Makers of car park barriers and access gates need a compact 24 V brushless gear motor to work the boom. It sits in the gate's cabinet with its shafts level, and turns a 60 mm crank whose link rocks a spring-balanced boom. The link pulls in the crank's own plane. It holds the boom at dead centre, so the drive need not hold it. In a power cut an attendant must be able to turn the crank by hand.

The cabinet keeps rain out, but not damp or heat. Grease must stay in, since the unit is never regreased. The gate's controller drives three phases without a motor sensor. Some builders add an angle sensor behind the output, and the motor must be exchangeable separately.

The maker is a drive-unit firm with machining, gear cutting, pressing, winding and assembly. Its suppliers cast, forge, mould, sinter, extrude, weld, heat-treat and coat, and sell catalogue parts.

| Target | Value |
|---|---|
| Output torque | 51 N m rated, 80 N m peak |
| Output speed, loaded | 95 degrees/s |
| Supply | 24 V, 144 W; 6 A rated, 9.5 A peak |
| Size without leads | at most 205 x 105 x 140 mm |
| Mass | at most 3.5 kg |
| Life | 1 million openings |
| Surroundings | -20 to +50 °C |
| Gate plate | 5 mm thick; six M6 x 55 screws, two rows of three, 76 mm apart both ways; output central among four at one end |
| Crank | slot 11 mm wide, for a tang up to 30 mm across; at least 9 mm engaged beyond the plate |
| Sensor | four M4 on a 53 mm circle; four M5 on a 16 mm circle in the shaft's end |
| Motor joint | 80 mm frame: 73 mm spigot, four M6 on a 94 mm circle |
| Volume | 10,000 a year |

---

**What the crank asks for**

95 degrees a second is 15.8 rpm. At 51 N m that is 51 x 1.66 = 85 W at the output. At peak, the 60 mm crank pulls sideways with 80 / 0.06 = 1.33 kN while the link stands square to it; nearer dead centre the boom's load sets the pull. That pull acts on the shaft's overhanging end, so the output bearings must take it as well as the tooth force.

The hand-winding need rules out a self-locking worm. The sensor needs the output's rear end free, which rules out a planetary unit with its motor on the same axis. I therefore put the motor beside the output, on parallel shafts 92.5 mm apart. The motor seat and the sensor pad lie side by side on a case 184 x 91.5 mm.

**Choosing 120:1 and an outer rotor**

At 120:1 and an assumed 85% efficiency, the motor gives 0.5 N m at 1,900 rpm, and 0.8 N m at peak. A ratio of 60:1 would double the motor's torque and its 20 mm stack. The unit would then be 144.5 mm deep, over the 140 mm limit. A ratio of 200:1 would need 3,170 rpm, and the attendant would feel the rotor's drag multiplied by 200.

An inner rotor in the same 69.5 mm diameter would have its air gap at a radius of about 19 mm, against 29 mm here. At equal magnetic shear its stack would be about 47 mm long, and the unit again too deep. So a drawn steel cup with fourteen bonded NdFeB magnets turns round a twelve-tooth stator of forty 0.5 mm laminations.

Each tooth carries 18 turns of 0.9 mm wire, with four coils to a phase. I estimate 0.09 N m an ampere and 0.25 ohm between leads. At 1,900 rpm and 6 A the motor then needs 199 x 0.09 + 6 x 0.25 = 19.4 V of the 24 V.

**Three stages in a narrow case**

Two stages would need about 11:1 each. The output wheel is already 77.4 mm across in a room 83.5 mm wide, so its pinion would shrink from 19 to 7 mm pitch diameter. Flank stress at rated torque would pass 1,400 MPa before any load factor.

Three stages ease this: 39/7 x 70/13 x 60/15 = 120. I estimate flank stresses of 700, 930 and 915 MPa at rated torque, or 1,190 MPa at most with load factors. Hobbed, carburised teeth last under about 1,275 MPa. All gears are therefore 16MnCr5, turned from bar, hobbed and case-hardened. Each layshaft's wheel and pinion have the same hand of helix, so their thrusts oppose each other. Wheels are pressed on, keyed and held by retaining rings.

**Shafts and bearings at peak torque**

- **Output tooth force:** 80 / 0.0381 = 2.1 kN along the pitch circle, 2.24 kN with the separating force.
- **Second layshaft:** this force acts 26.7 mm along a 40.6 mm span and puts 1.47 kN on the body's 6002. The second wheel brings it to about 1.7 kN, against a static 2.85 kN.
- **Output:** the crank's pull puts 1.33 x 64 / 43.5 = 1.96 kN on the cover's 6906. The teeth, with their thrust, add at most 1.2 kN. The bearing's static rating is about 4.5 kN, which has room for a pull of (4.5 - 1.2) x 43.5 / 64 = 2.2 kN. The gate's maker must state the pull near dead centre.
- **Tang:** 80,000 / (0.25 x 26 x 11²) gives about 100 MPa of shear, modest for hardened and tempered 42CrMo4. Its sharp root still needs a radius and a fatigue sum.
- **Motor pinion:** it overhangs its bearings. 238 N acting 11.5 mm from the end of the 5.7 mm neck bends it at about 150 MPa, and the thrust adds about 25 MPa.

The tang is 27.5 mm across, although the crank would take 30. The output seal can then pass its milled edges untouched and climb a 30 degree cone to its land.

**A case that closes onto three shafts**

At 10,000 a year, die casting in A380 earns its tools. It gives ribs, bosses and cored columns that would otherwise be milled from solid. The body is machined from both sides. The cover has every seat open toward the joint, so one set-up does it.

The gate's screws pass through the plate and the 20 mm to the joint, then find their threads 18 mm inside the body. That leaves 55 - 5 - 20 - 18 = 12 mm engaged. Their columns stand outside the grease room, and the motor's threads are blind.

Two dowels set the cover's bearing seats to the body's. They enter the cover 3.5 mm before any bearing does. The seats' depths leave 0.3 mm of end play, to save shims, but the gasket may take up 0.12 mm as it sets. Whether the other 0.18 mm covers the length tolerances must be added up.

The pad has the sensor's holes, two more M4 and four M6. Four spare M5 holes lie round the motor seat.

**A motor that comes off whole**

A die-cast flange fits the 80 mm frame. A carrier, centred in it by a 26 mm pilot, holds both rotor bearings and the stator. The front bearing takes the pinion's thrust; the rear one floats on a wave washer. A lip seal in the flange and an O-ring round it keep grease from the open windings.

Glass-filled nylon half shells line the slots. Three 0.75 mm² leads leave under the cup, held by a bead of resin, and end in a three-pole plug rated at 10 A. No cable enters the gearbox. Starting under load without a motor sensor is to be tested.

**Order of assembly and service**

1. Build the motor complete, and put wheels and bearings on each gear shaft.
2. Mesh the second layshaft with the output shaft and lower both into the body together, because each wheel lies between the other shaft's bearings.
3. Lower the first layshaft beside them, move it into mesh and twist it down 6 mm into its seat.
4. Grease the teeth, lay the gasket and fit the cover with four M6 screws.
5. Lay in the O-ring and slide the motor on. The rotor turns as its pinion enters the mesh.

Four screws release the motor for exchange.

**Check against the brief**

| Target | Verdict |
|---|---|
| 51 and 80 N m | 51 not shown yet: 1,190 of 1,275 MPa rests on estimates, so the gears need a full rating; 80 open, since the flanks then pass their endurance limit; the pull near dead centre is to be stated by the gate's maker |
| 95 degrees/s on 24 V, 144 W | Voltage met by estimate, at 19.4 V; current not shown, as 0.5 / 0.09 = 5.6 A of 6 A rests on estimates; to be tested, and wound with more turns of thinner wire if short |
| Size | Met: 184 x 91.5 x 124.5 mm, from tang to nut |
| Mass | Met: about 3.0 kg, estimated from volumes |
| Turning by hand | The gears do not lock; effort to be tested |
| 1 million openings without regreasing | To be tested |
| -20 to +50 °C, damp | To be tested, with an eye to rust on tang and laminations |
| Gate plate | Met: 12 mm of thread |
| Crank | Met in length, 10 mm beyond the plate; the 11 mm thickness still needs a minus tolerance to enter the slot |
| Sensor and motor joints | Met: four M4 on 53 mm, four M5 on 16 mm; 73 mm spigot, four M6 on 94 mm |
| 10,000 a year | Processes suit it; not costed |

These weak spots remain:

- At peak torque the flank stress rises by √(80/51), to about 1,490 MPa. That is above the endurance limit and stays open: the gate's maker must say how long peaks last, or the gears must be wider.
- The pinion's neck is the slimmest loaded section in the train; its fatigue strength, notch included, must be worked out before release.
- Only 2 mm of metal parts the second layshaft's bearing relief from the motor recess.
- The coils clear the spinning cup by 0.8 mm, so winding height needs control.
- The solid output wheel weighs about half a kilogram.
- There is no brake, so the boom is held only where the linkage is at dead centre.

design.py (build123d, millimetres) builds the pieces and their assembly, and ends with product, the parts list, where each made piece names the folder of its shop programs. Its other words: bodies: what moves as one, the first standing still; joins: how the copies of a body hold; joints: a tree, each at 0 in the pose drawn; flexible: thin and springy; couples: gears, screws, belts and cables; cables: drawn only; order: each copy with the way it comes from, and how far; show: about six seconds of the product at work; stands: false if it is held, hung or bolted down; mounted: what a wall, door or bench holds; part_of: the larger machine; in_place: wound, tied or threaded where it sits; yearly: how many are made in a year; spec: the ratings, loads, sizes and flows of such a product; drives: what moves each axis; tolerances: datums, sizes and fits that matter, by piece. Part 1 of 2:

FILE: design.py
"""Barrier gate gear motor: an outer-rotor brushless motor on a three-stage 120:1 gearbox."""
import functools
import math

from build123d import *


# Pieces are drawn with the shafts along Z, the case joint at Z = 0 and the motor on the origin, toward +Z.

# Case
CASE_W, CASE_R, OUTPUT_X = 91.5, 7, 92.5
CASE_L = OUTPUT_X + CASE_W
COVER_Z, VALLEY_Z, SEAT_Z, PAD_Z = -20, 36, 38, 46
BODY_DRAFT, COVER_DRAFT, EDGE_R = 1, 1.5, 1
GASKET_T = 0.5
WALL_DRAFT, CORE_DRAFT, POCKET_DRAFT = 1.5, 2, 4
WALL, RIB_T, CAST_R, ROOM_R, ROOT_R, STOCK = 4, 3, 1.5, 2, 0.8, 0.5
FLOOR_Z, CREST_Z, CEILING_Z, PAD_CEILING_Z, LUG_Z = -16.5, -10.5, 32, 42, 29
BRIDGE_W, BRIDGE_CORE_D = 14, 3  # between neighbouring bearing bosses
WEB_X, SENSOR_BOSS_D, SENSOR_BOSS_Z, LIGHTENING_W, LIGHTENING_L, LIGHTENING_X = 43.5, 8, 36, 4.5, 26, 52.5
COLUMN_R, COUNTERBORE_BOSS_R, DOWEL_BOSS_R, BOSS_WALL = 6, 9, 4, 3
HOLE_PITCH, MOUNT_D, OPENING_D = 76, 7, 32.5
ROW_Y = (-HOLE_PITCH / 2, HOLE_PITCH / 2)
MOUNTS = [(OUTPUT_X + k * HOLE_PITCH / 2, y) for k in (-3, -1, 1) for y in ROW_Y]
BLIND_MOUNTS, PAD_MOUNTS = MOUNTS[:2], MOUNTS[2:]
COLUMN_BORE, THREAD_Z = 8, (18, 27)  # the columns are cored up to their threads, which begin at one height in all six mounts
SPARE_HOLES = [(x, y) for x in ROW_Y for y in ROW_Y]
COVER_SCREW_X = (-5.5, 119.5)
COVER_SCREWS = [(x, y) for x in COVER_SCREW_X for y in ROW_Y]
COUNTERBORE_D, COUNTERBORE_Z, M6_CLEAR = 11.5, -11.5, 6.6
SENSOR_R, SENSOR_FAR = 26.5, 34
SENSOR_HOLES = [(OUTPUT_X + x, y) for x, y in ((-SENSOR_FAR, 0), (-SENSOR_R, 0), (0, SENSOR_R), (SENSOR_R, 0), (SENSOR_FAR, 0), (0, -SENSOR_R))]
DOWEL_D, DOWEL_L, DOWEL_FIT, DOWEL_DEPTH, DOWEL_X, DOWEL_Y = 4, 22, 0.02, 9.5, 41, 19  # they guide the cover before it meets a bearing
DOWEL_HOLE_Z = (DOWEL_DEPTH - DOWEL_L - 1, DOWEL_DEPTH + 1)
DOWEL_PLAY, DOWEL_POSITION = 0.03, 0.025  # their room in the cover, and the ISO 1101 position zone of their holes in both halves
DOWELS = [(-DOWEL_X, DOWEL_Y), (OUTPUT_X + DOWEL_X, -DOWEL_Y)]
BLIND_THREADS = ((BLIND_MOUNTS + COVER_SCREWS[:2], THREAD_Z[0]), (COVER_SCREWS[2:], THREAD_Z[1]))
RIB_ENDS = PAD_MOUNTS[:2] + COVER_SCREWS[2:]
GASKET_HOLES = ((MOUNTS, MOUNT_D), (COVER_SCREWS, M6_CLEAR), (DOWELS, DOWEL_D + 0.3))
PITCH = {3: 0.5, 4: 0.7, 5: 0.8, 6: 1, 10: 1.5}  # ISO 261 coarse threads
CASE_THREAD, SPARE_THREAD, SENSOR_THREAD, CORED = 13, 5, 5, 0.4  # thread depths, and what the tap drill takes from a cored hole
LEAD_IN, COUNTERSINK = 0.4, 0.3

# Gears: 39/7 x 70/13 x 60/15 = 120. Wheel and pinion of a layshaft are of one hand, so that their thrusts oppose each other.
# At rated torque the flanks bear 700, 930 and 915 MPa; with load factors of 1.25 and 1.3 that is 1,190 at most, against the 1,275 that hobbed, carburised flanks last under.
MODULES, PINION_TEETH, WHEEL_TEETH = (0.9, 0.8, 1.25), (7, 13, 15), (39, 70, 60)
HELIX, SHIFTS, PRESSURE_ANGLE, BACKLASH = (30, -15, 10), (0.4, 0.4, 0.5), 20, 0.05  # of the pinions
TIP_CUT, CASE_DEPTHS = 0.1, (0.2, 0.2, 0.3)  # the pinions' tips are a tenth of a module short, which leaves lands twice as wide as the case is deep
CENTRES = [m / math.cos(math.radians(b)) * (p + w) / 2 for m, b, p, w in zip(MODULES, HELIX, PINION_TEETH, WHEEL_TEETH)]
RATIOS = [w / p for p, w in zip(PINION_TEETH, WHEEL_TEETH)]
SECOND_Y = -2
MOTOR_AT, SECOND_AT, OUTPUT_AT = (0, 0), (OUTPUT_X - math.sqrt(CENTRES[2] ** 2 - SECOND_Y**2), SECOND_Y), (OUTPUT_X, 0)
SECOND_R = math.hypot(*SECOND_AT)
FIRST_BEARS = math.asin(SECOND_Y / SECOND_R) + math.acos((CENTRES[0] ** 2 + SECOND_R**2 - CENTRES[1] ** 2) / (2 * CENTRES[0] * SECOND_R))
FIRST_AT = (CENTRES[0] * math.cos(FIRST_BEARS), CENTRES[0] * math.sin(FIRST_BEARS))
PINION_Z = ((11.5, 25), (-5, 12), (5.2, 23.7))
WHEEL_Z = ((12, 20), (-4.3, 5.2), (5.9, 23.4))
HUB_Z, HUB_D = ((12, 22), (-5.3, 5.2), (5.9, 25)), (18, 28, 46)
WHEEL_BORE, PRESS = (9, 17, 32), (0.02, 0.025, 0.035)
KEYS = ((3, 3, 8, 1.8), (5, 5, 10, 3), (8, 7, 16, 4))  # DIN 6885 A: width, height, length, depth in the shaft
KEY_ROOM = 0.2
RINGS = ((8.6, 1, 1.7), (16.2, 1, 2.3), (30.3, 1.5, 3.6))  # DIN 471: groove, thickness, width
RING_Z = (HUB_Z[0][1], HUB_Z[1][0] - RINGS[1][1], HUB_Z[2][1])
GROOVE_PLAY = 0.1

# Bearings (bore, outside, width), with the heights of their lower faces. At peak torque the 6002 in the body bears 1.7 kN of its static 2.85.
B607, B6002, B6906, B6900, B6800 = (7, 19, 6), (15, 32, 9), (30, 47, 9), (10, 22, 6), (10, 19, 5)
FIRST_BEARING_Z, SECOND_BEARING_Z, OUTPUT_BEARING_Z, MOTOR_BEARING_Z = (-15, 25.5), (-16.5, 24.1), (-14, 29.5), (42, 68.5)
SHAFT_PLAY = 0.3  # end play by the seats' depths, of which the gasket takes up to 0.12 as it sets
STAND_OUT, RELIEF, RELIEF_D = 0.5, 0.4, (15, 26)  # the bearings stand out of their bosses, and the floors clear their inner rings
JOURNAL_PRESS, SEAT_FIT, FLOATING_FIT = 0.004, 0.01, 0.016  # ISO 286: k5 on the shafts, H7 in the seats, G6 round the rotor's floating bearing
GEAR_SHAFTS = [(FIRST_AT, B607, FIRST_BEARING_Z), (SECOND_AT, B6002, SECOND_BEARING_Z), (OUTPUT_AT, B6906, OUTPUT_BEARING_Z)]
# Seats: place, diameter, mouth and floor
COVER_SEATS = [(at, outside + SEAT_FIT, z + width - STAND_OUT, z) for at, (_, outside, width), (z, _) in GEAR_SHAFTS]
BODY_SEATS = [(at, outside + SEAT_FIT, z + STAND_OUT, z + width + SHAFT_PLAY) for at, (_, outside, width), (_, z) in GEAR_SHAFTS]

# Output shaft
TANG_D = 27.5  # 2.5 under the seal's size, so that its lip passes the milled edges untouched
TANG_T, TANG_Z, REAR_D, REAR_Z, TANG_ANGLE = 11, (-35, -21), 26, 47.5, -12
REAR_COUNT, REAR_CIRCLE, REAR_THREAD, CENTRE_HOLE_D, CENTRE_HOLE_DEPTH = 4, 16, 10, 3, 4
OUTPUT_COLLAR_D = 34
LAND_D, LAND_Z, SEAL_RAMP = 29.95, -20.8, 30  # ISO 6194-1: each seal clears the shaft's end and climbs a 30 degree cone to its land, 30 h9
OUTPUT_SEAL, OUTPUT_SEAL_Z = (LAND_D, 40, 4), (-18.5, 40)
COVER_SEAL_SEAT = (OUTPUT_AT, OUTPUT_SEAL[1], COVER_SEATS[2][3], OUTPUT_SEAL_Z[0])
BODY_SEAL_SEAT = (OUTPUT_AT, OUTPUT_SEAL[1], BODY_SEATS[2][3], OUTPUT_SEAL_Z[1] + OUTPUT_SEAL[2])

# Motor flange: the 80 mm gear motor frame
FLANGE_W, FLANGE_T, FLANGE_CORNER, BOLT_CIRCLE, SPIGOT_D, SPIGOT_H = 80, 7, 4, 94, 73, 2
FLANGE_Z, SPIGOT_Z = SEAT_Z + FLANGE_T, SEAT_Z - SPIGOT_H
FLANGE_SCREWS = [(x * BOLT_CIRCLE / math.sqrt(8), y * BOLT_CIRCLE / math.sqrt(8)) for x, y in ((-1, -1), (-1, 1), (1, 1), (1, -1))]
RECESS_Z, PINION_HOLE_D, PILOT_PLAY = SPIGOT_Z - 0.2, 16, 0.04
FLANGE_THREAD, FLANGE_BOSS_D, FLANGE_BOSS_Z = 11, 11, 21.5  # blind, so that no grease follows the screws
FLANGE_POCKETS, FLANGE_POCKET_R, FLANGE_POCKET_Z, SCREW_BOSS_R = 6, (14.5, 30.5), 41.5, 4.5
FLANGE_WEB_D, CARRIER_PAD_D = 17, 41
O_RING, O_GROOVE_W, O_GROOVE_DEPTH = (20, 1.5), 2, 1  # squeezed 20%, inside the circle of the carrier's screws
WASHER, SPRING_WASHER, NUT_WASHER = (6.4, 12, 1.6), (6.1, 9.3, 1.6), (10.2, 15.4, 2.6)

# Stator carrier
EARS, EAR_CIRCLE, EAR_R, EAR_T, EAR_ANGLE = 3, 32, 3.75, 3.5, 90
EAR_ANGLES = [360 * k / EARS for k in range(EARS)]
CARRIER_D, CARRIER_STEP_Z, CARRIER_LUG_R, CARRIER_RIBS, CARRIER_RIB_R, CARRIER_RIB_T = 28, 53, 2.5, 6, 13.4, 1.6
CARRIER_TOP_Z, CARRIER_LIP_D, END_PLAY = 76, 16.5, 0.05
CARRIER_PILOT_D, CARRIER_PILOT_PLAY, CARRIER_PILOT_Z = 26, 0.02, MOTOR_BEARING_Z[0] + 0.2  # centres the carrier in the flange
WAVE_WASHER, WAVES, WAVE_H = (15.6, 18.8, 0.25), 3, 1  # 1.5 high when free, 20 N as fitted
M3_CLEAR, M3_HEAD, CARRIER_SCREW_Z = 3.4, 6.72, SPIGOT_Z + 0.3

# Stator
TEETH, STATOR_D, STATOR_Z, TOOTH_ANGLE = 12, 58, 58.3, -15
LAMINATION_T, LAMINATIONS, STATOR_BORE, YOKE_R = 0.5, 40, 24, 14.8
TOOTH_W, SHOE_X, SLOT_MOUTH, SLOT_R = 4, 27.1, 2.2, 0.4
STACK_H, GLUE = LAMINATION_T * LAMINATIONS, 0.04
INTERLOCK_D, INTERLOCK_H, INTERLOCK_R, INTERLOCK_COUNT = 1.5, 0.25, 18, 4  # half-sheared pegs that clock each plate in the next
INSULATOR_R, INSULATOR_H = (13.8, 28.4), 2
LINER_T, LINER_PLAY, LINER_DRAFT, LINER_GAP = 0.96, 0.03, 0.5, 0.2  # the insulators' slot walls, which meet in the middle of the stack
ARM_R, COIL_SINK = TOOTH_W / 2 + LINER_PLAY + LINER_T, 1.5  # the round back that the wire bends over begins inside the slot
WIRE_D, WIRE_PITCH, TURNS, FIRST_LAYER, COIL_X, TAIL = 0.9, 0.96, 18, 20, 16.05, 2  # the first layer is counted in half turns

# Rotor
CUP_D, CUP_Z, CUP_T, CUP_R = 69.5, (58.5, 84), 1.52, 3
DISH_Z, DISH_R, DISH_SLOPE, DISH_FOOT_R, DISH_LIP_R = 78.5, 8, 20, 2, 3
CUP_HOLE_COUNT, CUP_HOLE_D, CUP_HOLE_CIRCLE, CUP_PLAY = 3, 3, 31, 0.1
POLES, AIR_GAP, MAGNET_Z, MAGNET_ARC, MAGNET_LEAD_IN = 14, 0.5, (60, 80), 21.5, 0.8
CAGE_D, CAGE_BORE, CAGE_T, FINGER_W, FINGER_R, FINGER_DRAFT = 66.3, 59.4, 1.2, 2.1, 30.85, 0.5
SHAFT_D, COLLAR_D, COLLAR_Z, SHAFT_TOP_Z, NUT_AF, NUT_H = 10, 12, 32.5, 89.5, 16, 8.4
NECK_D, NECK_L, NECK_TOP_D = 5.7, 2.5, 9  # the hob runs out in a neck, not in the pinion's blank
SHAFT_FLATS, SHAFT_THREAD_Z, SPACER_D, ROTOR_SEAT_D, ROTOR_SEAT_Z, SPACER_PLAY = 8.6, 79, 12.8, 15.5, 75, 0.05
THREAD_FIT = 0.02  # the M10 thread is turned under size, so that the bearings pass over it
MOTOR_SEAL = (COLLAR_D, 19, 5)

# Leads
LEAD_D, SLEEVE_D, SLEEVE_X, SLEEVE_L = 2.2, 3.6, -24, 56
LEAD_ROW = ((4, 50), (0, 47.8), (-4, 50))
RELIEF_BEAD, RELIEF_X = (5, 14, 7.8), -27  # the strain relief under the cup
LEAD_ROUND, LINK_R, STAR_R, LINK_Z = (21, 225, 51.5), (14.3, 15.3, 16.3), 17.3, 54  # the wires' ways round the carrier
PLUG, PLUG_PITCH, PLUG_X = (13.65, 11.8, 6), 3.96, -150  # JST VH

UPRIGHT = (Align.CENTER, Align.CENTER, Align.MIN)


def level(z):
    return Plane.XY.offset(z)


def polar(radius, angle):
    return radius * math.cos(math.radians(angle)), radius * math.sin(math.radians(angle))


def turned(outline):
    """A solid of revolution about Z, from its corners (radius, height)."""
    with BuildPart() as part:
        with BuildSketch(Plane.XZ):
            Polygon(*outline, align=None)
        revolve(axis=Axis.Z)
    return part.part


def cone(d, start, end, draft=CORE_DRAFT):
    """A cast boss or core pin: d across at start, narrowing by its draft toward end."""
    return turned([(0, start), (d / 2, start), (d / 2 - abs(end - start) * math.tan(math.radians(draft)), end), (0, end)])


def bore(d, mouth, floor, lead_in=LEAD_IN):
    """A flat-bottomed hole from the height mouth to the height floor, with a chamfer at its mouth."""
    way = math.copysign(1, floor - mouth)
    rim = [(d / 2 + lead_in, mouth), (d / 2, mouth + way * lead_in)] if lead_in else [(d / 2, mouth)]
    return turned([(0, mouth), *rim, (d / 2, floor), (0, floor)])


def drilled_depth(size, thread):
    return thread + 2.5 * PITCH[size]


def tapped(size, mouth, thread, way, countersink=0):
    """A blind metric thread at its major diameter, with the tap drill's run-on and point."""
    core, deep = (size - PITCH[size]) / 2, drilled_depth(size, thread)
    rim = [(size / 2 + countersink, 0), (size / 2, countersink)] if countersink else [(size / 2, 0)]
    outline = [(0, 0), *rim, (size / 2, thread), (core, thread), (core, deep), (0, deep + core * math.tan(math.radians(20)))]
    return turned([(r, mouth + way * depth) for r, depth in outline])


def drill(tool, places):
    with Locations(*places):
        add(tool, mode=Mode.SUBTRACT)


def shaft_outline(steps, stock=0):
    """Corners (radius, height) along a stepped shaft. A step is (diameter, from, to, chamfer at from, chamfer at to, ground).
    A chamfer is its size, at 45 degrees, or its depth and its angle to the axis."""
    outline = []
    for d, z0, z1, c0, c1, ground in steps:
        extra = stock * ground
        r = d / 2 + extra
        for z, way, lead_in in ((z0, 1, c0), (z1, -1, c1)):
            depth, angle = lead_in if isinstance(lead_in, tuple) else (lead_in, 45)
            depth = depth and depth + extra
            outline += [(r - depth, z), (r, z + way * depth / math.tan(math.radians(angle)))][::way]
    return outline[:1] + [c for before, c in zip(outline, outline[1:]) if math.dist(before, c) > 1e-6]


def shaft(steps):
    return turned([(0, steps[0][1]), *shaft_outline(steps), (0, steps[-1][2])])


# Gear teeth


def pitch_radius(stage, teeth):
    return MODULES[stage] / math.cos(math.radians(HELIX[stage])) * teeth / 2


def shift(stage, wheel):
    return -SHIFTS[stage] if wheel else SHIFTS[stage]


def tip_d(stage, wheel):
    teeth, addendum = (WHEEL_TEETH[stage], 1) if wheel else (PINION_TEETH[stage], 1 - TIP_CUT)
    return 2 * (pitch_radius(stage, teeth) + MODULES[stage] * (addendum + shift(stage, wheel)))


def twist(stage, wheel):
    """Degrees that the teeth turn for each millimetre of height; a right hand is positive."""
    teeth = (WHEEL_TEETH if wheel else PINION_TEETH)[stage]
    return (-1 if wheel else 1) * math.degrees(math.tan(math.radians(HELIX[stage])) / pitch_radius(stage, teeth))


def toothed(stage, wheel):
    """The toothed length of a pinion or wheel, with involute flanks and round roots. At Z = 0 a tooth gap would lie on +X."""
    teeth, (z0, z1) = (WHEEL_TEETH[stage], WHEEL_Z[stage]) if wheel else (PINION_TEETH[stage], PINION_Z[stage])
    module, pitch, tip = MODULES[stage], pitch_radius(stage, teeth), tip_d(stage, wheel) / 2
    slope = math.tan(math.radians(PRESSURE_ANGLE))
    across = math.atan(slope / math.cos(math.radians(HELIX[stage])))
    base, root = pitch * math.cos(across), pitch - (1.25 - shift(stage, wheel)) * module
    foot = root + 0.2 * module

    def half_gap(r):
        roll = math.acos(min(base / r, 1))
        at_pitch = (math.pi / 2 - 2 * shift(stage, wheel) * slope) / teeth + BACKLASH / (2 * pitch)
        return math.degrees(at_pitch + math.tan(roll) - roll - math.tan(across) + across)

    radii, step = [foot + (tip - foot) * k / 5 for k in range(6)], 360 / teeth
    flanks = [[polar(r, side * half_gap(r)) for r in radii] for side in (-1, 1)]
    with BuildLine() as tooth:
        for flank in flanks:
            Spline(flank)
        ThreePointArc(flanks[0][0], (root, 0), flanks[1][0])
        ThreePointArc(flanks[1][-1], polar(tip, step / 2), polar(tip, step - half_gap(tip)))
    places = [Pos(0, 0, z0) * Rot(0, 0, z0 * twist(stage, wheel) + k * step) for k in range(teeth)]
    face = Face(Wire([place * edge for place in places for edge in tooth.edges()]))
    return Solid.extrude_linear_with_rotation(face, (0, 0, z0), (0, 0, z1 - z0), (z1 - z0) * twist(stage, wheel))


def key_place(stage):
    """The middle of a keyseat's floor, looking outward along +X."""
    return Plane((WHEEL_BORE[stage] / 2 - KEYS[stage][3], 0, sum(HUB_Z[stage]) / 2), x_dir=(0, 0, 1), z_dir=(1, 0, 0))


def keyway_top(stage):
    return WHEEL_BORE[stage] / 2 - KEYS[stage][3] + KEYS[stage][1] + KEY_ROOM


def make_key(stage):
    width, height, length, _ = KEYS[stage]
    with BuildPart() as key:
        with BuildSketch():
            SlotOverall(length, width)
        extrude(amount=height)
    return key.part


def keyseat(stage):
    return key_place(stage).location * make_key(stage)


def ring_groove(stage):
    """From and to of a retaining ring's groove; its play lies on the side away from the wheel."""
    z, t = RING_Z[stage], RINGS[stage][1]
    return (z, z + t + GROOVE_PLAY) if z >= HUB_Z[stage][1] else (z - GROOVE_PLAY, z + t)


# Case


@functools.cache
def room_outline():
    """The inside of the case at the joint, round the columns of its screws and dowels."""
    with BuildSketch() as outline:
        with Locations((OUTPUT_X / 2, 0)):
            Rectangle(CASE_L - 2 * WALL, CASE_W - 2 * WALL)
        with Locations(*[(x, y + math.copysign(WALL, y)) for x, y in MOUNTS + COVER_SCREWS]):
            SlotCenterToCenter(2 * WALL, 2 * COLUMN_R, rotation=90, mode=Mode.SUBTRACT)
        with Locations(*DOWELS):
            Circle(DOWEL_BOSS_R, mode=Mode.SUBTRACT)
        # columns that stand close together are joined by a web
        x0, x1 = COVER_SCREWS[2][0], OUTPUT_X + CASE_W / 2
        with Locations(*[((x0 + x1) / 2, y) for y in ROW_Y]):
            Rectangle(x1 - x0, 2 * COLUMN_R, mode=Mode.SUBTRACT)
        fillet(corners(outline), ROOM_R)
    return outline.sketch


def corners(sketch):
    """The vertices of a sketch at which its outline has a kink."""
    edges = sketch.edges()
    ways = lambda v: [e.tangent_at(end) for e in edges for end in (0, 1) if (e @ end - Vector(v)).length < 1e-5]
    return [v for v in sketch.vertices() if ways(v)[0].cross(ways(v)[1]).length > 0.01]


def edges_at(part, z):
    return part.edges().filter_by(Plane.XY).filter_by_position(Axis.Z, z - 0.01, z + 0.01)


def rib(start, end, root, top, thickness=RIB_T):
    """A cast rib between two places, from the height root to its crest at top."""
    run = Vector(*end) - Vector(*start)
    spread, half = abs(top - root) * math.tan(math.radians(CORE_DRAFT)), thickness / 2
    with BuildPart() as part:
        with BuildSketch(Plane(start, x_dir=Vector(0, 0, 1).cross(run), z_dir=run)):
            Polygon((-half - spread, root), (half + spread, root), (half, top), (-half, top), align=None)
        extrude(amount=run.length, dir=run.normalized())
    return part.part


def boss(d, root, top):
    """A cast boss, d across at its top."""
    return cone(d + 2 * abs(top - root) * math.tan(math.radians(CORE_DRAFT)), root, top)


def core_pin(size, mouth, end):
    """The cored lead of a tapped hole."""
    return cone(size - PITCH[size] - CORED, mouth, end, WALL_DRAFT)


@functools.cache
def body_skin():
    """The outside of the body as cast: a motor seat and a higher pad, with a valley between them."""
    with BuildPart() as skin:
        for x, length, top in ((OUTPUT_X / 2, CASE_L, VALLEY_Z), (0, CASE_W, SEAT_Z + STOCK), (OUTPUT_X, CASE_W, PAD_Z)):
            with BuildSketch(level(-STOCK)):
                with Locations((x, 0)):
                    RectangleRounded(length, CASE_W, CASE_R)
            extrude(amount=top + STOCK, taper=BODY_DRAFT)
        fillet(skin.edges().group_by(Axis.Z)[-1], EDGE_R)
        drill(cone(SPIGOT_D - 2 * STOCK, SEAT_Z + STOCK, RECESS_Z + STOCK), [MOTOR_AT])
        drill(core_pin(6, PAD_Z, PAD_Z - CASE_THREAD), PAD_MOUNTS)
        drill(core_pin(6, SEAT_Z + STOCK, SEAT_Z - FLANGE_THREAD - 2), FLANGE_SCREWS)
        drill(core_pin(5, SEAT_Z + STOCK, SEAT_Z - SPARE_THREAD - 1), SPARE_HOLES)
        drill(core_pin(4, PAD_Z, PAD_Z - SENSOR_THREAD - 1), SENSOR_HOLES)
    return skin.part


@functools.cache
def body_casting():
    with BuildPart() as core:
        with BuildSketch(level(-STOCK)):
            add(room_outline())
        extrude(amount=PAD_CEILING_Z + STOCK, taper=WALL_DRAFT)
        with BuildSketch(level(CEILING_Z)):
            Rectangle(2 * (OUTPUT_X - CASE_W / 2 + WALL), 2 * CASE_W)
        extrude(amount=PAD_Z - CEILING_Z, taper=-CORE_DRAFT, mode=Mode.SUBTRACT)
        # lugs for the motor's screws, tied to the nearest column or rib
        inside = BOLT_CIRCLE / math.sqrt(8) - COLUMN_R
        with BuildSketch(level(LUG_Z)):
            for x0, x1 in ((-CASE_W, MOUNTS[0][0]), (inside, WEB_X + RIB_T / 2 + 0.5)):
                with Locations(*[((x0 + x1) / 2, side * (inside + CASE_W / 4)) for side in (-1, 1)]):
                    RectangleRounded(x1 - x0, CASE_W / 2, COLUMN_R - 1)
        extrude(amount=CEILING_Z + 1 - LUG_Z, taper=-CORE_DRAFT, mode=Mode.SUBTRACT)
        drill(boss(FLANGE_BOSS_D, CEILING_Z, FLANGE_BOSS_Z), FLANGE_SCREWS)
        for screw, mount in zip(FLANGE_SCREWS, BLIND_MOUNTS):
            add(rib(screw, mount, CEILING_Z, FLANGE_BOSS_Z + 1, 2 * RIB_T), mode=Mode.SUBTRACT)
        # bearing bosses, tied to the walls by ribs
        for at, d, mouth, _ in BODY_SEATS:
            drill(boss(d + 2 * BOSS_WALL, PAD_Z, mouth), [at])
        drill(boss(SENSOR_BOSS_D, PAD_Z, SENSOR_BOSS_Z), SENSOR_HOLES)
        add(rib(FIRST_AT, SECOND_AT, CEILING_Z + 1, LUG_Z - 2, BRIDGE_W), mode=Mode.SUBTRACT)
        add(rib(SECOND_AT, OUTPUT_AT, PAD_Z, CEILING_Z + 1, BRIDGE_W), mode=Mode.SUBTRACT)
        for corner in RIB_ENDS:
            add(rib(OUTPUT_AT, corner, PAD_Z, CEILING_Z + 2), mode=Mode.SUBTRACT)
        add(rib((WEB_X, -CASE_W / 2), (WEB_X, CASE_W / 2), CEILING_Z + 1, LUG_Z - 1), mode=Mode.SUBTRACT)
        fillet(edges_at(core, CEILING_Z).filter_by_position(Axis.X, -CASE_W, WEB_X) + edges_at(core, PAD_CEILING_Z), ROOT_R)
    with BuildPart() as casting:
        add(body_skin())
        add(core.part, mode=Mode.SUBTRACT)
        for at, d, mouth, floor in BODY_SEATS:
            drill(cone(d - STOCK, mouth, floor - STOCK), [at])
        # the step up to the pad is cored out behind the second layshaft's seat
        with BuildSketch(level(CEILING_Z)):
            with Locations((LIGHTENING_X, SECOND_Y)):
                SlotOverall(LIGHTENING_L, LIGHTENING_W, rotation=90)
        extrude(amount=PAD_CEILING_Z - CEILING_Z, taper=CORE_DRAFT, mode=Mode.SUBTRACT)
        drill(cone(OUTPUT_SEAL[1] - STOCK, OUTPUT_SEAL_Z[1] - 3, OUTPUT_SEAL_Z[1] + OUTPUT_SEAL[2] - STOCK), [OUTPUT_AT])
        drill(cone(OPENING_D - STOCK, PAD_CEILING_Z, PAD_Z), [OUTPUT_AT])
        drill(cone(PINION_HOLE_D, CEILING_Z - 1, SEAT_Z), [MOTOR_AT])
        drill(cone(COLUMN_BORE, -STOCK, THREAD_Z[0], WALL_DRAFT), PAD_MOUNTS)
        drill(core_pin(6, THREAD_Z[0], THREAD_Z[0] + CASE_THREAD), PAD_MOUNTS)
        for places, z in BLIND_THREADS:
            drill(cone(COLUMN_BORE, -STOCK, z, WALL_DRAFT), places)
            drill(core_pin(6, z, z + CASE_THREAD + 2), places)
    return casting.part


def make_body():
    with BuildPart() as body:
        add(body_casting())
        # joint face and motor seat
        with Locations((OUTPUT_X / 2, 0, -STOCK)):
            Box(2 * CASE_L, 2 * CASE_W, STOCK, align=UPRIGHT, mode=Mode.SUBTRACT)
        with Locations((0, 0, SEAT_Z)):
            Box(CASE_W, CASE_W, STOCK, align=UPRIGHT, mode=Mode.SUBTRACT)
        drill(bore(SPIGOT_D, SEAT_Z, RECESS_Z), [MOTOR_AT])
        with BuildSketch(level(RECESS_Z)):  # the O-ring's groove
            Circle((sum(O_RING) + O_GROOVE_W) / 2)
            Circle((sum(O_RING) - O_GROOVE_W) / 2, mode=Mode.SUBTRACT)
        extrude(amount=-O_GROOVE_DEPTH, mode=Mode.SUBTRACT)
        # bearing and seal seats
        for at, d, mouth, floor in [*BODY_SEATS, BODY_SEAL_SEAT]:
            drill(bore(d, mouth, floor), [at])
        for (at, _, _, floor), d in zip(BODY_SEATS, RELIEF_D):
            drill(bore(d, floor, floor + RELIEF, 0), [at])
        drill(bore(OPENING_D, PAD_CEILING_Z, PAD_Z, 0), [OUTPUT_AT])
        # holes in the joint face
        for places, z in BLIND_THREADS:
            drill(tapped(6, z, CASE_THREAD, 1), places)
        drill(bore(6, THREAD_Z[0], THREAD_Z[0] + CASE_THREAD, 0), PAD_MOUNTS)
        drill(bore(DOWEL_D - DOWEL_FIT, 0, DOWEL_HOLE_Z[1]), DOWELS)
        # holes in seat and pad
        drill(tapped(6, SEAT_Z, FLANGE_THREAD, -1), FLANGE_SCREWS)
        drill(tapped(5, SEAT_Z, SPARE_THREAD, -1), SPARE_HOLES)
        drill(bore(6 - PITCH[6], PAD_Z, THREAD_Z[0], 0), PAD_MOUNTS)
        drill(bore(6, PAD_Z, PAD_Z - CASE_THREAD, COUNTERSINK), PAD_MOUNTS)
        drill(tapped(4, PAD_Z, SENSOR_THREAD, -1, COUNTERSINK), SENSOR_HOLES)
    return body.part


@functools.cache
def cover_skin():
    """The outside of the cover as cast, with the counterbores of its screws."""
    with BuildPart() as skin:
        with BuildSketch(level(STOCK - GASKET_T)):
            with Locations((OUTPUT_X / 2, 0)):
                RectangleRounded(CASE_L, CASE_W, CASE_R)
        extrude(amount=COVER_Z + GASKET_T - STOCK, taper=COVER_DRAFT)
        fillet(skin.edges().group_by(Axis.Z)[0], EDGE_R / 2)
        drill(cone(COUNTERBORE_D, COVER_Z, COUNTERBORE_Z), COVER_SCREWS)
    return skin.part


@functools.cache
def cover_casting():
    top = STOCK - GASKET_T
    ribs = [(OUTPUT_AT, p, RIB_T) for p in RIB_ENDS] + [(FIRST_AT, p, RIB_T) for p in ((FIRST_AT[0], -CASE_W / 2), (FIRST_AT[0], CASE_W / 2), (-CASE_W / 2, 0))]
    bridges = [(FIRST_AT, SECOND_AT, BRIDGE_W), (SECOND_AT, OUTPUT_AT, BRIDGE_W)]
    with BuildPart() as core:
        with BuildSketch(level(top)):
            add(room_outline())
        extrude(amount=CREST_Z - top, taper=CORE_DRAFT)
        # bosses for the bearings and the counterbores
        for at, d, mouth, _ in COVER_SEATS:
            drill(boss(d + 2 * BOSS_WALL, COVER_Z, mouth), [at])
        drill(boss(2 * COUNTERBORE_BOSS_R, COVER_Z, COUNTERBORE_Z + BOSS_WALL), COVER_SCREWS)
        for mount, screw in zip(BLIND_MOUNTS, COVER_SCREWS):
            add(rib(mount, screw, COVER_Z, COUNTERBORE_Z + BOSS_WALL, 2 * WALL), mode=Mode.SUBTRACT)
        # pockets between the ribs that tie the bosses to the walls
        with BuildSketch(level(CREST_Z)) as pockets:
            add(Pos(0, 0, -CREST_Z) * core.faces().sort_by(Axis.Z)[0])
            for start, end, width in ribs + bridges:
                SlotCenterPoint((Vector(start) + Vector(end)) / 2, end, width, mode=Mode.SUBTRACT)
            fillet(corners(pockets), CAST_R)
        extrude(amount=FLOOR_Z - CREST_Z, taper=POCKET_DRAFT)
        fillet(edges_at(core, FLOOR_Z), ROOT_R)
    with BuildPart() as casting:
        add(cover_skin())
        add(core.part, mode=Mode.SUBTRACT)
        for at, d, mouth, floor in COVER_SEATS:
            drill(cone(d - STOCK, mouth, floor + STOCK), [at])
        for (start, (_, first, _), _), (end, (_, second, _), _) in zip(GEAR_SHAFTS, GEAR_SHAFTS[1:]):
            run = Vector(end) - Vector(start)
            drill(cone(BRIDGE_CORE_D, CREST_Z + BOSS_WALL, FLOOR_Z), [Vector(start) + run / 2 + run.normalized() * (first - second) / 4])
        drill(cone(OUTPUT_SEAL[1] - STOCK, OUTPUT_BEARING_Z[0] + 1, OUTPUT_SEAL_Z[0] + STOCK), [OUTPUT_AT])
        drill(cone(OPENING_D - STOCK, FLOOR_Z, COVER_Z), [OUTPUT_AT])
        drill(cone(MOUNT_D - STOCK, top, COVER_Z, WALL_DRAFT), MOUNTS)
        drill(cone(M6_CLEAR - STOCK, top, COUNTERBORE_Z), COVER_SCREWS)
    return casting.part


def make_cover():
    with BuildPart() as cover:
        add(cover_casting())
        with Locations((OUTPUT_X / 2, 0, -GASKET_T)):
            Box(2 * CASE_L, 2 * CASE_W, STOCK, align=UPRIGHT, mode=Mode.SUBTRACT)
        # bearing and seal seats
        for at, d, mouth, floor in [*COVER_SEATS, COVER_SEAL_SEAT]:
            drill(bore(d, mouth, floor), [at])
        for (at, _, _, floor), d in zip(COVER_SEATS, RELIEF_D):
            drill(bore(d, floor, floor - RELIEF, 0), [at])
        drill(bore(OPENING_D, FLOOR_Z, COVER_Z, 0), [OUTPUT_AT])
        drill(bore(MOUNT_D, 0, COVER_Z, 0), MOUNTS)
        drill(bore(M6_CLEAR, 0, COUNTERBORE_Z, 0), COVER_SCREWS)
        drill(bore(DOWEL_D + DOWEL_PLAY, -GASKET_T, DOWEL_HOLE_Z[0]), DOWELS)
    return cover.part


def make_gasket():
    with BuildPart() as gasket:
        with BuildSketch():
            with Locations((OUTPUT_X / 2, 0)):
                RectangleRounded(CASE_L, CASE_W, CASE_R)
            add(room_outline(), mode=Mode.SUBTRACT)
            for places, d in GASKET_HOLES:
                with Locations(*places):
                    Circle(d / 2, mode=Mode.SUBTRACT)
        extrude(amount=GASKET_T)
    return gasket.part


# Gear train

MOTOR_STEPS = [
    (tip_d(0, False), PINION_Z[0][0], COLLAR_Z, 0, 0, False),
    (COLLAR_D, COLLAR_Z, MOTOR_BEARING_Z[0], 1, 0.3, True),
    (SHAFT_D + JOURNAL_PRESS, MOTOR_BEARING_Z[0], DISH_Z - CUP_T, 0, ((JOURNAL_PRESS + THREAD_FIT) / 2, 15), True),
    (SHAFT_D - THREAD_FIT, DISH_Z - CUP_T, SHAFT_TOP_Z, 0, 1, False),
]
FIRST_STEPS = [
    (B607[0] + JOURNAL_PRESS, FIRST_BEARING_Z[0], FIRST_BEARING_Z[0] + B607[2], LEAD_IN, 0, True),
    (WHEEL_BORE[0], FIRST_BEARING_Z[0] + B607[2], PINION_Z[1][0], 0.2, 0, False),
    (tip_d(1, False), *PINION_Z[1], 0, 0, False),
    (WHEEL_BORE[0] + PRESS[0], PINION_Z[1][1], FIRST_BEARING_Z[1], 0, 0.3, True),
    (B607[0] + JOURNAL_PRESS, FIRST_BEARING_Z[1], FIRST_BEARING_Z[1] + B607[2], 0, LEAD_IN, True),
]
SECOND_STEPS = [
    (B6002[0] + JOURNAL_PRESS, SECOND_BEARING_Z[0], SECOND_BEARING_Z[0] + B6002[2], LEAD_IN, 0, True),
    (WHEEL_BORE[1] + PRESS[1], SECOND_BEARING_Z[0] + B6002[2], PINION_Z[2][0], 0.3, 0, True),
    (tip_d(2, False), *PINION_Z[2], 0, 0, False),
    (WHEEL_BORE[1], PINION_Z[2][1], SECOND_BEARING_Z[1], 0, 0.1, False),
    (B6002[0] + JOURNAL_PRESS, SECOND_BEARING_Z[1], SECOND_BEARING_Z[1] + B6002[2], 0, LEAD_IN, True),
]
OUTPUT_STEPS = [
    (TANG_D, TANG_Z[0], LAND_Z, LEAD_IN, 0, False),
    (LAND_D, LAND_Z, OUTPUT_BEARING_Z[0], ((LAND_D - TANG_D) / 2, SEAL_RAMP), 0, True),
    (B6906[0] + JOURNAL_PRESS, OUTPUT_BEARING_Z[0], OUTPUT_BEARING_Z[0] + B6906[2], 0, 0, True),
    (OUTPUT_COLLAR_D, OUTPUT_BEARING_Z[0] + B6906[2], HUB_Z[2][0], 0.3, 0.1, False),
    (WHEEL_BORE[2] + PRESS[2], HUB_Z[2][0], OUTPUT_BEARING_Z[1], 0, 0.3, True),
    (B6906[0] + JOURNAL_PRESS, OUTPUT_BEARING_Z[1], OUTPUT_BEARING_Z[1] + B6906[2], 0, 0, True),
    (LAND_D, OUTPUT_BEARING_Z[1] + B6906[2], REAR_Z, 0, ((LAND_D - REAR_D) / 2, SEAL_RAMP), True),
]
NECK = [(NECK_D / 2, PINION_Z[0][1]), (NECK_D / 2, PINION_Z[0][1] + NECK_L), (NECK_TOP_D / 2, COLLAR_Z)]
REAR_HOLES = [polar(REAR_CIRCLE / 2, 360 * k / REAR_COUNT) for k in range(REAR_COUNT)]


def wheel_seat(stage):
    """Cuts the keyseat and the retaining ring's groove for a wheel."""
    z0, z1 = ring_groove(stage)
    with BuildSketch(level(z0)) as groove:
        Circle(WHEEL_BORE[stage] / 2 + 0.5)
        Circle(RINGS[stage][0] / 2, mode=Mode.SUBTRACT)
    extrude(groove.sketch, amount=z1 - z0, mode=Mode.SUBTRACT)
    add(keyseat(stage), mode=Mode.SUBTRACT)


def centre_hole(top):
    r = CENTRE_HOLE_D / 2
    return turned([(0, top), (r + LEAD_IN, top), (r, top - LEAD_IN), (r, top - CENTRE_HOLE_DEPTH), (0, top - CENTRE_HOLE_DEPTH - r * math.tan(math.radians(20)))])


def make_motor_shaft():
    with BuildPart() as part:
        add(turned([(0, NECK[0][1]), *NECK, *shaft_outline(MOTOR_STEPS[1:]), (0, SHAFT_TOP_Z)]))
        add(centre_hole(SHAFT_TOP_Z), mode=Mode.SUBTRACT)
        # two flats drive the cup
        with Locations((0, 0, DISH_Z - CUP_T - STOCK)):
            with GridLocations(0, SHAFT_FLATS + SHAFT_D, 1, 2):
                Box(SHAFT_D, SHAFT_D, 2 * SHAFT_D, align=UPRIGHT, mode=Mode.SUBTRACT)
        add(toothed(0, False))
    return part.part


def make_layshaft(stage, steps):
    with BuildPart() as part:
        add(shaft(steps[:2]))
        add(shaft(steps[3:]))
        wheel_seat(stage)
        add(toothed(stage + 1, False))
    return part.part


def make_first_layshaft():
    return make_layshaft(0, FIRST_STEPS)


def make_second_layshaft():
    return make_layshaft(1, SECOND_STEPS)


def make_output_shaft():
    with BuildPart() as part:
        add(shaft(OUTPUT_STEPS))
        wheel_seat(2)
        with Locations((0, 0, TANG_Z[0])):
            with GridLocations(0, TANG_T + LAND_D, 1, 2):
                Box(LAND_D, LAND_D, TANG_Z[1] - TANG_Z[0], align=UPRIGHT, mode=Mode.SUBTRACT)
        add(centre_hole(REAR_Z), mode=Mode.SUBTRACT)
        drill(tapped(5, REAR_Z, REAR_THREAD, -1, COUNTERSINK), REAR_HOLES)
    return part.part


def make_wheel(stage):
    z0, z1 = HUB_Z[stage]
    r = WHEEL_BORE[stage] / 2
    with BuildPart() as wheel:
        add(toothed(stage, True))
        with Locations((0, 0, z0)):
            Cylinder(HUB_D[stage] / 2, z1 - z0, align=UPRIGHT)
        add(turned([(0, z0), (r + LEAD_IN, z0), (r, z0 + LEAD_IN), (r, z1 - LEAD_IN), (r + LEAD_IN, z1), (0, z1)]), mode=Mode.SUBTRACT)
        with Locations((0, 0, z0)):
            Box(keyway_top(stage), KEYS[stage][0], z1 - z0, align=(Align.MIN, Align.CENTER, Align.MIN), mode=Mode.SUBTRACT)
    return wheel.part


def make_first_wheel():
    return make_wheel(0)


def make_second_wheel():
    return make_wheel(1)


def make_output_wheel():
    return make_wheel(2)


# Motor

CARRIER_SCREWS = [polar(EAR_CIRCLE / 2, EAR_ANGLE + angle) for angle in EAR_ANGLES]


@functools.cache
def flange_skin():
    with BuildPart() as skin:
        with BuildSketch(level(SEAT_Z - STOCK)) as square:
            Rectangle(FLANGE_W, FLANGE_W)
            chamfer(square.vertices(), FLANGE_CORNER)
            fillet(square.vertices(), 2 * EDGE_R)
        extrude(amount=FLANGE_T + STOCK, taper=COVER_DRAFT)
        fillet(skin.edges().group_by(Axis.Z)[-1], EDGE_R / 2)
        add(cone(SPIGOT_D + 2 * STOCK, SEAT_Z - STOCK, SPIGOT_Z - STOCK))
        fillet(edges_at(skin, SEAT_Z - STOCK).filter_by(GeomType.CIRCLE).sort_by(SortBy.RADIUS)[-1], ROOT_R)
        drill(cone(M6_CLEAR - STOCK, FLANGE_Z, SEAT_Z - STOCK), FLANGE_SCREWS)
        # stock for the carrier's seat, and the cored recess for its pilot
        add(cone(CARRIER_PAD_D, FLANGE_Z, FLANGE_Z + STOCK, 60))
        add(cone(CARRIER_PILOT_D - STOCK, FLANGE_Z + STOCK, MOTOR_BEARING_Z[0] + STOCK), mode=Mode.SUBTRACT)
    return skin.part


@functools.cache
def flange_casting():
    with BuildPart() as casting:
        add(flange_skin())
        # pockets on the gearbox side, round the bosses of the carrier's screws
        with BuildPart(mode=Mode.SUBTRACT) as pockets:
            with BuildSketch(level(SPIGOT_Z - STOCK)) as plan:
                Circle(FLANGE_POCKET_R[1])
                Circle(FLANGE_POCKET_R[0], mode=Mode.SUBTRACT)
                with PolarLocations(FLANGE_W / 4, FLANGE_POCKETS, EAR_ANGLE):
                    Rectangle(FLANGE_W / 2, RIB_T, mode=Mode.SUBTRACT)
                with Locations(*CARRIER_SCREWS):
                    Circle(SCREW_BOSS_R, mode=Mode.SUBTRACT)
                fillet(corners(plan), ROOM_R)
            extrude(amount=FLANGE_POCKET_Z - SPIGOT_Z + STOCK, taper=POCKET_DRAFT)
            fillet(pockets.edges().group_by(Axis.Z)[-1], EDGE_R)
        add(cone(MOTOR_SEAL[1] - STOCK, SPIGOT_Z - STOCK, SPIGOT_Z + MOTOR_SEAL[2] - STOCK), mode=Mode.SUBTRACT)
        add(cone(FLANGE_WEB_D - STOCK, SPIGOT_Z, FLANGE_Z), mode=Mode.SUBTRACT)
    return casting.part


def make_motor_flange():
    spigot = (SPIGOT_D - PILOT_PLAY) / 2
    with BuildPart() as flange:
        add(flange_casting())
        # seat face, spigot, and the carrier's seat
        add(turned([(0, SPIGOT_Z), (spigot - LEAD_IN, SPIGOT_Z), (spigot, SPIGOT_Z + LEAD_IN), (spigot, SEAT_Z),
                    (FLANGE_W, SEAT_Z), (FLANGE_W, SPIGOT_Z - 1), (0, SPIGOT_Z - 1)]), mode=Mode.SUBTRACT)
        with Locations((0, 0, FLANGE_Z)):
            Box(FLANGE_W, FLANGE_W, 2 * STOCK, align=UPRIGHT, mode=Mode.SUBTRACT)
        # the seal's seat, and the recess for the carrier's pilot, whose floor traps the front bearing
        add(bore(MOTOR_SEAL[1], SPIGOT_Z, SPIGOT_Z + MOTOR_SEAL[2]), mode=Mode.SUBTRACT)
        add(bore(FLANGE_WEB_D, SPIGOT_Z, FLANGE_Z, 0), mode=Mode.SUBTRACT)
        add(bore(CARRIER_PILOT_D, FLANGE_Z, MOTOR_BEARING_Z[0]), mode=Mode.SUBTRACT)
        drill(bore(M6_CLEAR, SEAT_Z, FLANGE_Z, 0), FLANGE_SCREWS)
        drill(bore(M3_CLEAR, SPIGOT_Z, FLANGE_Z, (M3_HEAD - M3_CLEAR) / 2 + CARRIER_SCREW_Z - SPIGOT_Z), CARRIER_SCREWS)
    return flange.part


CARRIER_EARS = [polar(EAR_CIRCLE / 2, angle) for angle in EAR_ANGLES]
WAVE_Z = MOTOR_BEARING_Z[1] + B6800[2]
CARRIER_SHOULDER_Z = MOTOR_BEARING_Z[0] + B6900[2] + END_PLAY


@functools.cache
def carrier_skin():
    foot = FLANGE_Z - STOCK
    with BuildPart() as skin:
        with BuildSketch(level(foot)) as plan:
            Circle(CARRIER_D / 2 + 0.3)
            for angle, ear in zip(EAR_ANGLES, CARRIER_EARS):
                SlotCenterPoint(polar(EAR_CIRCLE / 4, angle), ear, 2 * EAR_R)
            fillet(corners(plan), CAST_R)
        extrude(amount=EAR_T + STOCK, taper=CORE_DRAFT)
        add(cone(CARRIER_PILOT_D + 2 * STOCK, foot, CARRIER_PILOT_Z - STOCK))
        add(cone(CARRIER_D, foot, CARRIER_STEP_Z, COVER_DRAFT))
        with PolarLocations(CARRIER_D / 2 - 0.5, EARS, 180 / EARS):
            add(cone(2 * CARRIER_LUG_R, foot, CARRIER_STEP_Z))
        add(cone(STATOR_BORE + 1.4, CARRIER_STEP_Z, CARRIER_TOP_Z + STOCK, BODY_DRAFT))
        # the ribs are the stator's stop
        with BuildSketch(level(CARRIER_STEP_Z)):
            with PolarLocations(CARRIER_RIB_R - 1.5, CARRIER_RIBS):
                Rectangle(3, CARRIER_RIB_T + 0.3)
        extrude(amount=STATOR_Z + STOCK - CARRIER_STEP_Z, taper=COVER_DRAFT)
    return skin.part


@functools.cache
def carrier_casting():
    shoulder = CARRIER_SHOULDER_Z - STOCK
    with BuildPart() as casting:
        add(carrier_skin())
        add(cone(B6900[1] - STOCK, CARRIER_PILOT_Z - STOCK, shoulder, WALL_DRAFT), mode=Mode.SUBTRACT)
        add(cone(B6800[1] - STOCK, shoulder, WAVE_Z + WAVE_H - STOCK, WALL_DRAFT), mode=Mode.SUBTRACT)
        add(cone(CARRIER_LIP_D - STOCK, WAVE_Z, CARRIER_TOP_Z + STOCK), mode=Mode.SUBTRACT)
    return casting.part


STATOR_SEAT_R = (STATOR_BORE - GLUE) / 2
CARRIER_SEAT = [(STATOR_SEAT_R - LEAD_IN, CARRIER_TOP_Z), (STATOR_SEAT_R, CARRIER_TOP_Z - LEAD_IN), (STATOR_SEAT_R, STATOR_Z)]
PILOT_R, FRONT_SEAT_R, REAR_SEAT_R = (CARRIER_PILOT_D - CARRIER_PILOT_PLAY) / 2, (B6900[1] + SEAT_FIT) / 2, (B6800[1] + FLOATING_FIT) / 2
CARRIER_PILOT = [(PILOT_R - LEAD_IN, CARRIER_PILOT_Z), (PILOT_R, CARRIER_PILOT_Z + LEAD_IN), (PILOT_R, FLANGE_Z)]
CARRIER_BORE = [
    (FRONT_SEAT_R + LEAD_IN, CARRIER_PILOT_Z), (FRONT_SEAT_R, CARRIER_PILOT_Z + LEAD_IN), (FRONT_SEAT_R, CARRIER_SHOULDER_Z),
    (REAR_SEAT_R + 0.3, CARRIER_SHOULDER_Z), (REAR_SEAT_R, CARRIER_SHOULDER_Z + 0.3), (REAR_SEAT_R, WAVE_Z + WAVE_H),
    (CARRIER_LIP_D / 2, WAVE_Z + WAVE_H), (CARRIER_LIP_D / 2, CARRIER_TOP_Z)]


def make_stator_carrier():
    with BuildPart() as carrier:
        add(carrier_casting())
        add(turned([(0, CARRIER_PILOT_Z), *CARRIER_PILOT, (EAR_CIRCLE, FLANGE_Z), (EAR_CIRCLE, CARRIER_PILOT_Z - 1), (0, CARRIER_PILOT_Z - 1)]), mode=Mode.SUBTRACT)
        add(turned([(0, CARRIER_TOP_Z), *CARRIER_SEAT, (EAR_CIRCLE, STATOR_Z), (EAR_CIRCLE, CARRIER_TOP_Z + 1), (0, CARRIER_TOP_Z + 1)]), mode=Mode.SUBTRACT)
        add(turned([(0, CARRIER_PILOT_Z), *CARRIER_BORE, (0, CARRIER_TOP_Z)]), mode=Mode.SUBTRACT)
        drill(bore(3, FLANGE_Z, FLANGE_Z + EAR_T, 0), CARRIER_EARS)
    return carrier.part


INTERLOCKS = [polar(INTERLOCK_R, 360 * k / INTERLOCK_COUNT) for k in range(INTERLOCK_COUNT)]


def slot_outline(inset=0, mouth=SLOT_MOUTH):
    """Corners of the slot that follows the tooth on +X, from its mouth round to its mouth; inset moves its walls inward."""
    out = Vector(*polar(1, 180 / TEETH))
    side = Vector(-out.Y, out.X) * (-mouth / 2)
    shoe, y = SHOE_X - inset, TOOTH_W / 2 + inset
    neck, root = (shoe - side.X) / out.X, YOKE_R + inset * (1 - out.Y) / out.X
    flank = [out * (STATOR_D / 2 + 1) + side, out * neck + side, Vector(shoe, y), Vector(root, y)]
    other = [out * (2 * p.dot(out)) - p for p in reversed(flank)]
    return [(p.X, p.Y) for p in flank + other]


def make_lamination():
    with BuildSketch() as slot:
        Polygon(*slot_outline(), align=None)
        fillet([v for v in slot.vertices() if Vector(v).length < STATOR_D / 2], SLOT_R)
    with BuildPart() as lamination:
        with BuildSketch():
            Circle(STATOR_D / 2)
            Circle(STATOR_BORE / 2, mode=Mode.SUBTRACT)
            with PolarLocations(0, TEETH):
                add(slot.sketch, mode=Mode.SUBTRACT)
        extrude(amount=LAMINATION_T)
        with Locations(*INTERLOCKS):
            Cylinder(INTERLOCK_D / 2, LAMINATION_T + INTERLOCK_H, align=UPRIGHT)
            Cylinder(INTERLOCK_D / 2, INTERLOCK_H, align=UPRIGHT, mode=Mode.SUBTRACT)
    return lamination.part


def interlock_pit():
    return bore(INTERLOCK_D + 0.4, 0, INTERLOCK_H + 0.1, 0)

def make_end_insulator():
    """A half shell: it caps one end of the stack and lines each slot to the middle, so that no wire touches iron."""
    outer, inner = (slot_outline(inset, SLOT_MOUTH + 2 * SLOT_R) for inset in (LINER_PLAY, LINER_PLAY + LINER_T))
    (shoe, _), (root, _) = inner[2:4]
    with BuildSketch() as liner:
        Polygon(*outer[1:-1], *inner[-2:0:-1], align=None)
        fillet([liner.vertices().sort_by_distance(corner)[0] for corner in outer[2:-2]], SLOT_R)
    # the coil's bay leaves a round-backed arm on each tooth, between the ring and a flange on the shoe
    with BuildPart() as bay:
        with BuildSketch(Plane.YZ.offset(root)):
            with Locations((0, -COIL_SINK)):
                Rectangle(2 * ARM_R, 2 * ARM_R, align=(Align.CENTER, Align.MIN))
                Circle(ARM_R, mode=Mode.SUBTRACT)
        extrude(amount=shoe - root)
    with BuildPart() as insulator:
        with BuildSketch():
            Circle(INSULATOR_R[1])
            Circle(INSULATOR_R[0], mode=Mode.SUBTRACT)
            with PolarLocations(0, TEETH):
                Polygon(*inner, align=None, mode=Mode.SUBTRACT)
        extrude(amount=INSULATOR_H)
        with BuildSketch(level(-COIL_SINK)) as liners:
            with PolarLocations(0, TEETH):
                add(liner.sketch)
        extrude(amount=COIL_SINK)
        extrude(liners.sketch, amount=COIL_SINK - (STACK_H - LINER_GAP) / 2, taper=LINER_DRAFT)
        with PolarLocations(0, TEETH):
            add(bay.part, mode=Mode.SUBTRACT)
        drill(interlock_pit(), INTERLOCKS)
    return insulator.part


def coil_legs():
    """Where the wire runs along the tooth, (x, y) in winding order: one layer outward, and one back over it."""
    first, last_row = ARM_R + WIRE_D / 2, 2 * (FIRST_LAYER - TURNS)
    rows = [(k, first) for k in range(FIRST_LAYER)] + [(k, first + WIRE_PITCH) for k in (FIRST_LAYER, *range(FIRST_LAYER - 2, last_row - 1, -1))]
    return [(COIL_X + row * WIRE_PITCH / 2, y * (-1) ** k) for k, (row, y) in enumerate(rows)]


def make_coil():
    legs, low, high = coil_legs(), COIL_SINK, STACK_H - COIL_SINK
    with BuildPart() as coil:
        with BuildLine() as path:
            for k, (x, y) in enumerate(legs):
                start, end = (low, high) if k % 2 == 0 else (high, low)
                Line((x, y, -TAIL if k == 0 else start), (x, y, -TAIL if k == len(legs) - 1 else end))
                if k < len(legs) - 1:
                    here, there = Vector(x, y, end), Vector(*legs[k + 1], end)
                    ThreePointArc(here, (here + there) / 2 + Vector(0, 0, math.copysign((there - here).length / 2, end - start)), there)
        with BuildSketch(level(-TAIL)):
            with Locations(legs[0]):
                Circle(WIRE_D / 2)
        sweep(path=path.wire())
    return coil.part


def cup_face(depth):
    """Corners (radius, height, rounding) of the cup's surface that lies depth under its outside, from the axis to the rim."""
    slope = math.radians(DISH_SLOPE)
    lean = math.tan(math.pi / 4 - slope / 2)
    foot = DISH_R + (DISH_FOOT_R + depth) * lean
    lip = foot + (CUP_Z[1] - DISH_Z) * math.tan(slope)
    return [(0, DISH_Z - depth, 0), (foot, DISH_Z - depth, DISH_FOOT_R + depth), (lip, CUP_Z[1] - depth, DISH_LIP_R - depth),
            (CUP_D / 2 - depth, CUP_Z[1] - depth, CUP_R - depth), (CUP_D / 2 - depth, CUP_Z[0], 0)]


def turned_round(outline):
    """A solid of revolution about Z, from its corners (radius, height, rounding)."""
    with BuildPart() as part:
        with BuildSketch(Plane.XZ) as section:
            Polygon(*[c[:2] for c in outline], align=None)
            for r, z, rounding in outline:
                if rounding:
                    fillet(section.vertices().sort_by_distance((r, z))[0], rounding)
        revolve(axis=Axis.Z)
    return part.part


CUP_HOLES = [polar(CUP_HOLE_CIRCLE / 2, 360 * k / CUP_HOLE_COUNT) for k in range(CUP_HOLE_COUNT)]


def make_rotor_cup():
    with BuildPart() as cup:
        add(turned_round(cup_face(0) + cup_face(CUP_T)[::-1]))
        with BuildSketch(level(CUP_Z[0])):
            Circle((SHAFT_D + CUP_PLAY) / 2)
            Rectangle(2 * SHAFT_D, SHAFT_FLATS + CUP_PLAY, mode=Mode.INTERSECT)
            with Locations(*CUP_HOLES):
                Circle(CUP_HOLE_D / 2)
        extrude(amount=CUP_Z[1] - CUP_Z[0], mode=Mode.SUBTRACT)
    return cup.part


MAGNET_R = (STATOR_D / 2 + AIR_GAP, CUP_D / 2 - CUP_T - GLUE)


def make_magnet_cage():
    """The magnets stand on its ring, between its fingers; the cup goes over them until its floor rests on the fingers' tips."""
    with BuildPart() as cage:
        with BuildSketch(level(MAGNET_Z[0])):
            Circle(CAGE_D / 2)
            Circle(CAGE_BORE / 2, mode=Mode.SUBTRACT)
        extrude(amount=-CAGE_T)
        with BuildSketch(level(MAGNET_Z[0])):
            with PolarLocations(FINGER_R, POLES, 180 / POLES):
                Rectangle(FINGER_W, FINGER_W)
        extrude(amount=CUP_Z[1] - CUP_T - MAGNET_Z[0], taper=FINGER_DRAFT)
    return cage.part


def make_magnet():
    with BuildPart() as magnet:
        with BuildSketch(Plane.XZ.rotated((0, 0, -MAGNET_ARC / 2))) as section:
            with Locations((MAGNET_R[0], MAGNET_Z[0])):
                Rectangle(MAGNET_R[1] - MAGNET_R[0], MAGNET_Z[1] - MAGNET_Z[0], align=Align.MIN)
            chamfer(section.vertices().sort_by_distance((MAGNET_R[1], MAGNET_Z[1]))[0], MAGNET_LEAD_IN)
        revolve(axis=Axis.Z, revolution_arc=MAGNET_ARC)
    return magnet.part


SPACER_STEPS = [(SPACER_D, MOTOR_BEARING_Z[0] + B6900[2], MOTOR_BEARING_Z[1], 0.2, 0.2, False)]
ROTOR_SEAT_STEPS = [(SPACER_D, WAVE_Z, ROTOR_SEAT_Z, 0.2, 0, False), (ROTOR_SEAT_D, ROTOR_SEAT_Z, DISH_Z - CUP_T, 0.2, 0.2, False)]


def make_spacer(steps):
    with BuildPart() as spacer:
        add(shaft(steps))
        z0, z1, r = steps[0][1], steps[-1][2], (SHAFT_D + SPACER_PLAY) / 2
        add(turned([(0, z0), (r + 0.3, z0), (r, z0 + 0.3), (r, z1 - 0.3), (r + 0.3, z1), (0, z1)]), mode=Mode.SUBTRACT)
    return spacer.part


def make_bearing_spacer():
    return make_spacer(SPACER_STEPS)


def make_rotor_seat():
    return make_spacer(ROTOR_SEAT_STEPS)


# Bought parts


def make_washer(inside, outside, thickness):
    return turned([(inside / 2, 0), (outside / 2, 0), (outside / 2, thickness), (inside / 2, thickness)])


def make_spring_washer(inside, outside, thickness):
    """A split lock washer, pressed flat."""
    with BuildPart() as washer:
        add(make_washer(inside, outside, thickness))
        Box(outside, thickness / 2, thickness, align=(Align.MIN, Align.CENTER, Align.MIN), mode=Mode.SUBTRACT)
    return washer.part


def make_bearing(inside, outside, width):
    """The inner ring with its deep groove, and the outer ring with its shields and its row of balls, which runs in that groove."""
    r0, r2, c = inside / 2, outside / 2, 0.3
    r1 = r0 + 0.32 * (r2 - r0)
    ball = 0.26 * (r2 - r0)
    with BuildPart() as inner:
        add(turned([(r0 + c, 0), (r1, 0), (r1, width), (r0 + c, width), (r0, width - c), (r0, c)]))
        with Locations((0, 0, width / 2)):
            Torus((r0 + r2) / 2, ball + 0.02, mode=Mode.SUBTRACT)
    with BuildPart() as outer:
        add(turned([(r1 + 0.25, 0), (r2 - c, 0), (r2, c), (r2, width - c), (r2 - c, width), (r1 + 0.25, width)]))
        with Locations((0, 0, width / 2)):
            Torus((r0 + r2) / 2, ball)
    return inner.part, outer.part


def make_seal(inside, outside, width):
    """A radial shaft seal, with its closed face on Z = 0 and its lip toward the grease."""
    r0, r1 = inside / 2, outside / 2
    return turned([(r0 + 0.5, 0), (r1, 0), (r1, width - 0.4), (r1 - 0.4, width), (r1 - 1.3, width), (r1 - 1.3, 1.3), (r0 + 1.7, 1.3),
                   (r0 + 1.9, width - 0.8), (r0 + 0.6, width - 0.8), (r0, width - 1.6), (r0 + 0.7, 1.6)])


def make_retaining_ring(groove, thickness, width):
    """A DIN 471 ring, with the eyes for the pliers."""
    eye = groove / 2 + 0.5 * width + 0.8
    eye_angle = math.degrees((0.5 * width + 1.3) / eye)
    with BuildPart() as ring:
        with BuildSketch():
            Circle(groove / 2 + width)
            Circle(groove / 2, mode=Mode.SUBTRACT)
            Rectangle(groove, 1, align=(Align.MIN, Align.CENTER), mode=Mode.SUBTRACT)
            with Locations(polar(eye, eye_angle), polar(eye, -eye_angle)):
                Circle(0.5 * width + 0.6)
                Circle(0.3 * width, mode=Mode.SUBTRACT)
        extrude(amount=thickness)
    return ring.part


def make_wave_spring():
    """A wave washer at its fitted height."""
    inside, outside, t = WAVE_WASHER
    heights = [(WAVE_H - t) * (1 - math.cos(math.pi * k / 6)) / 2 for k in range(12 * WAVES)]
    rims = [Edge.make_spline([(*polar(d / 2, 360 * k / len(heights)), z + lift) for k, z in enumerate(heights)], periodic=True, parameters=list(range(len(heights) + 1)))
            for d, lift in ((inside, 0), (outside, 0), (outside, t), (inside, t))]
    return Solid(Shell([Face.make_surface_from_curves(a, b) for a, b in zip(rims, rims[1:] + rims[:1])])).fix()
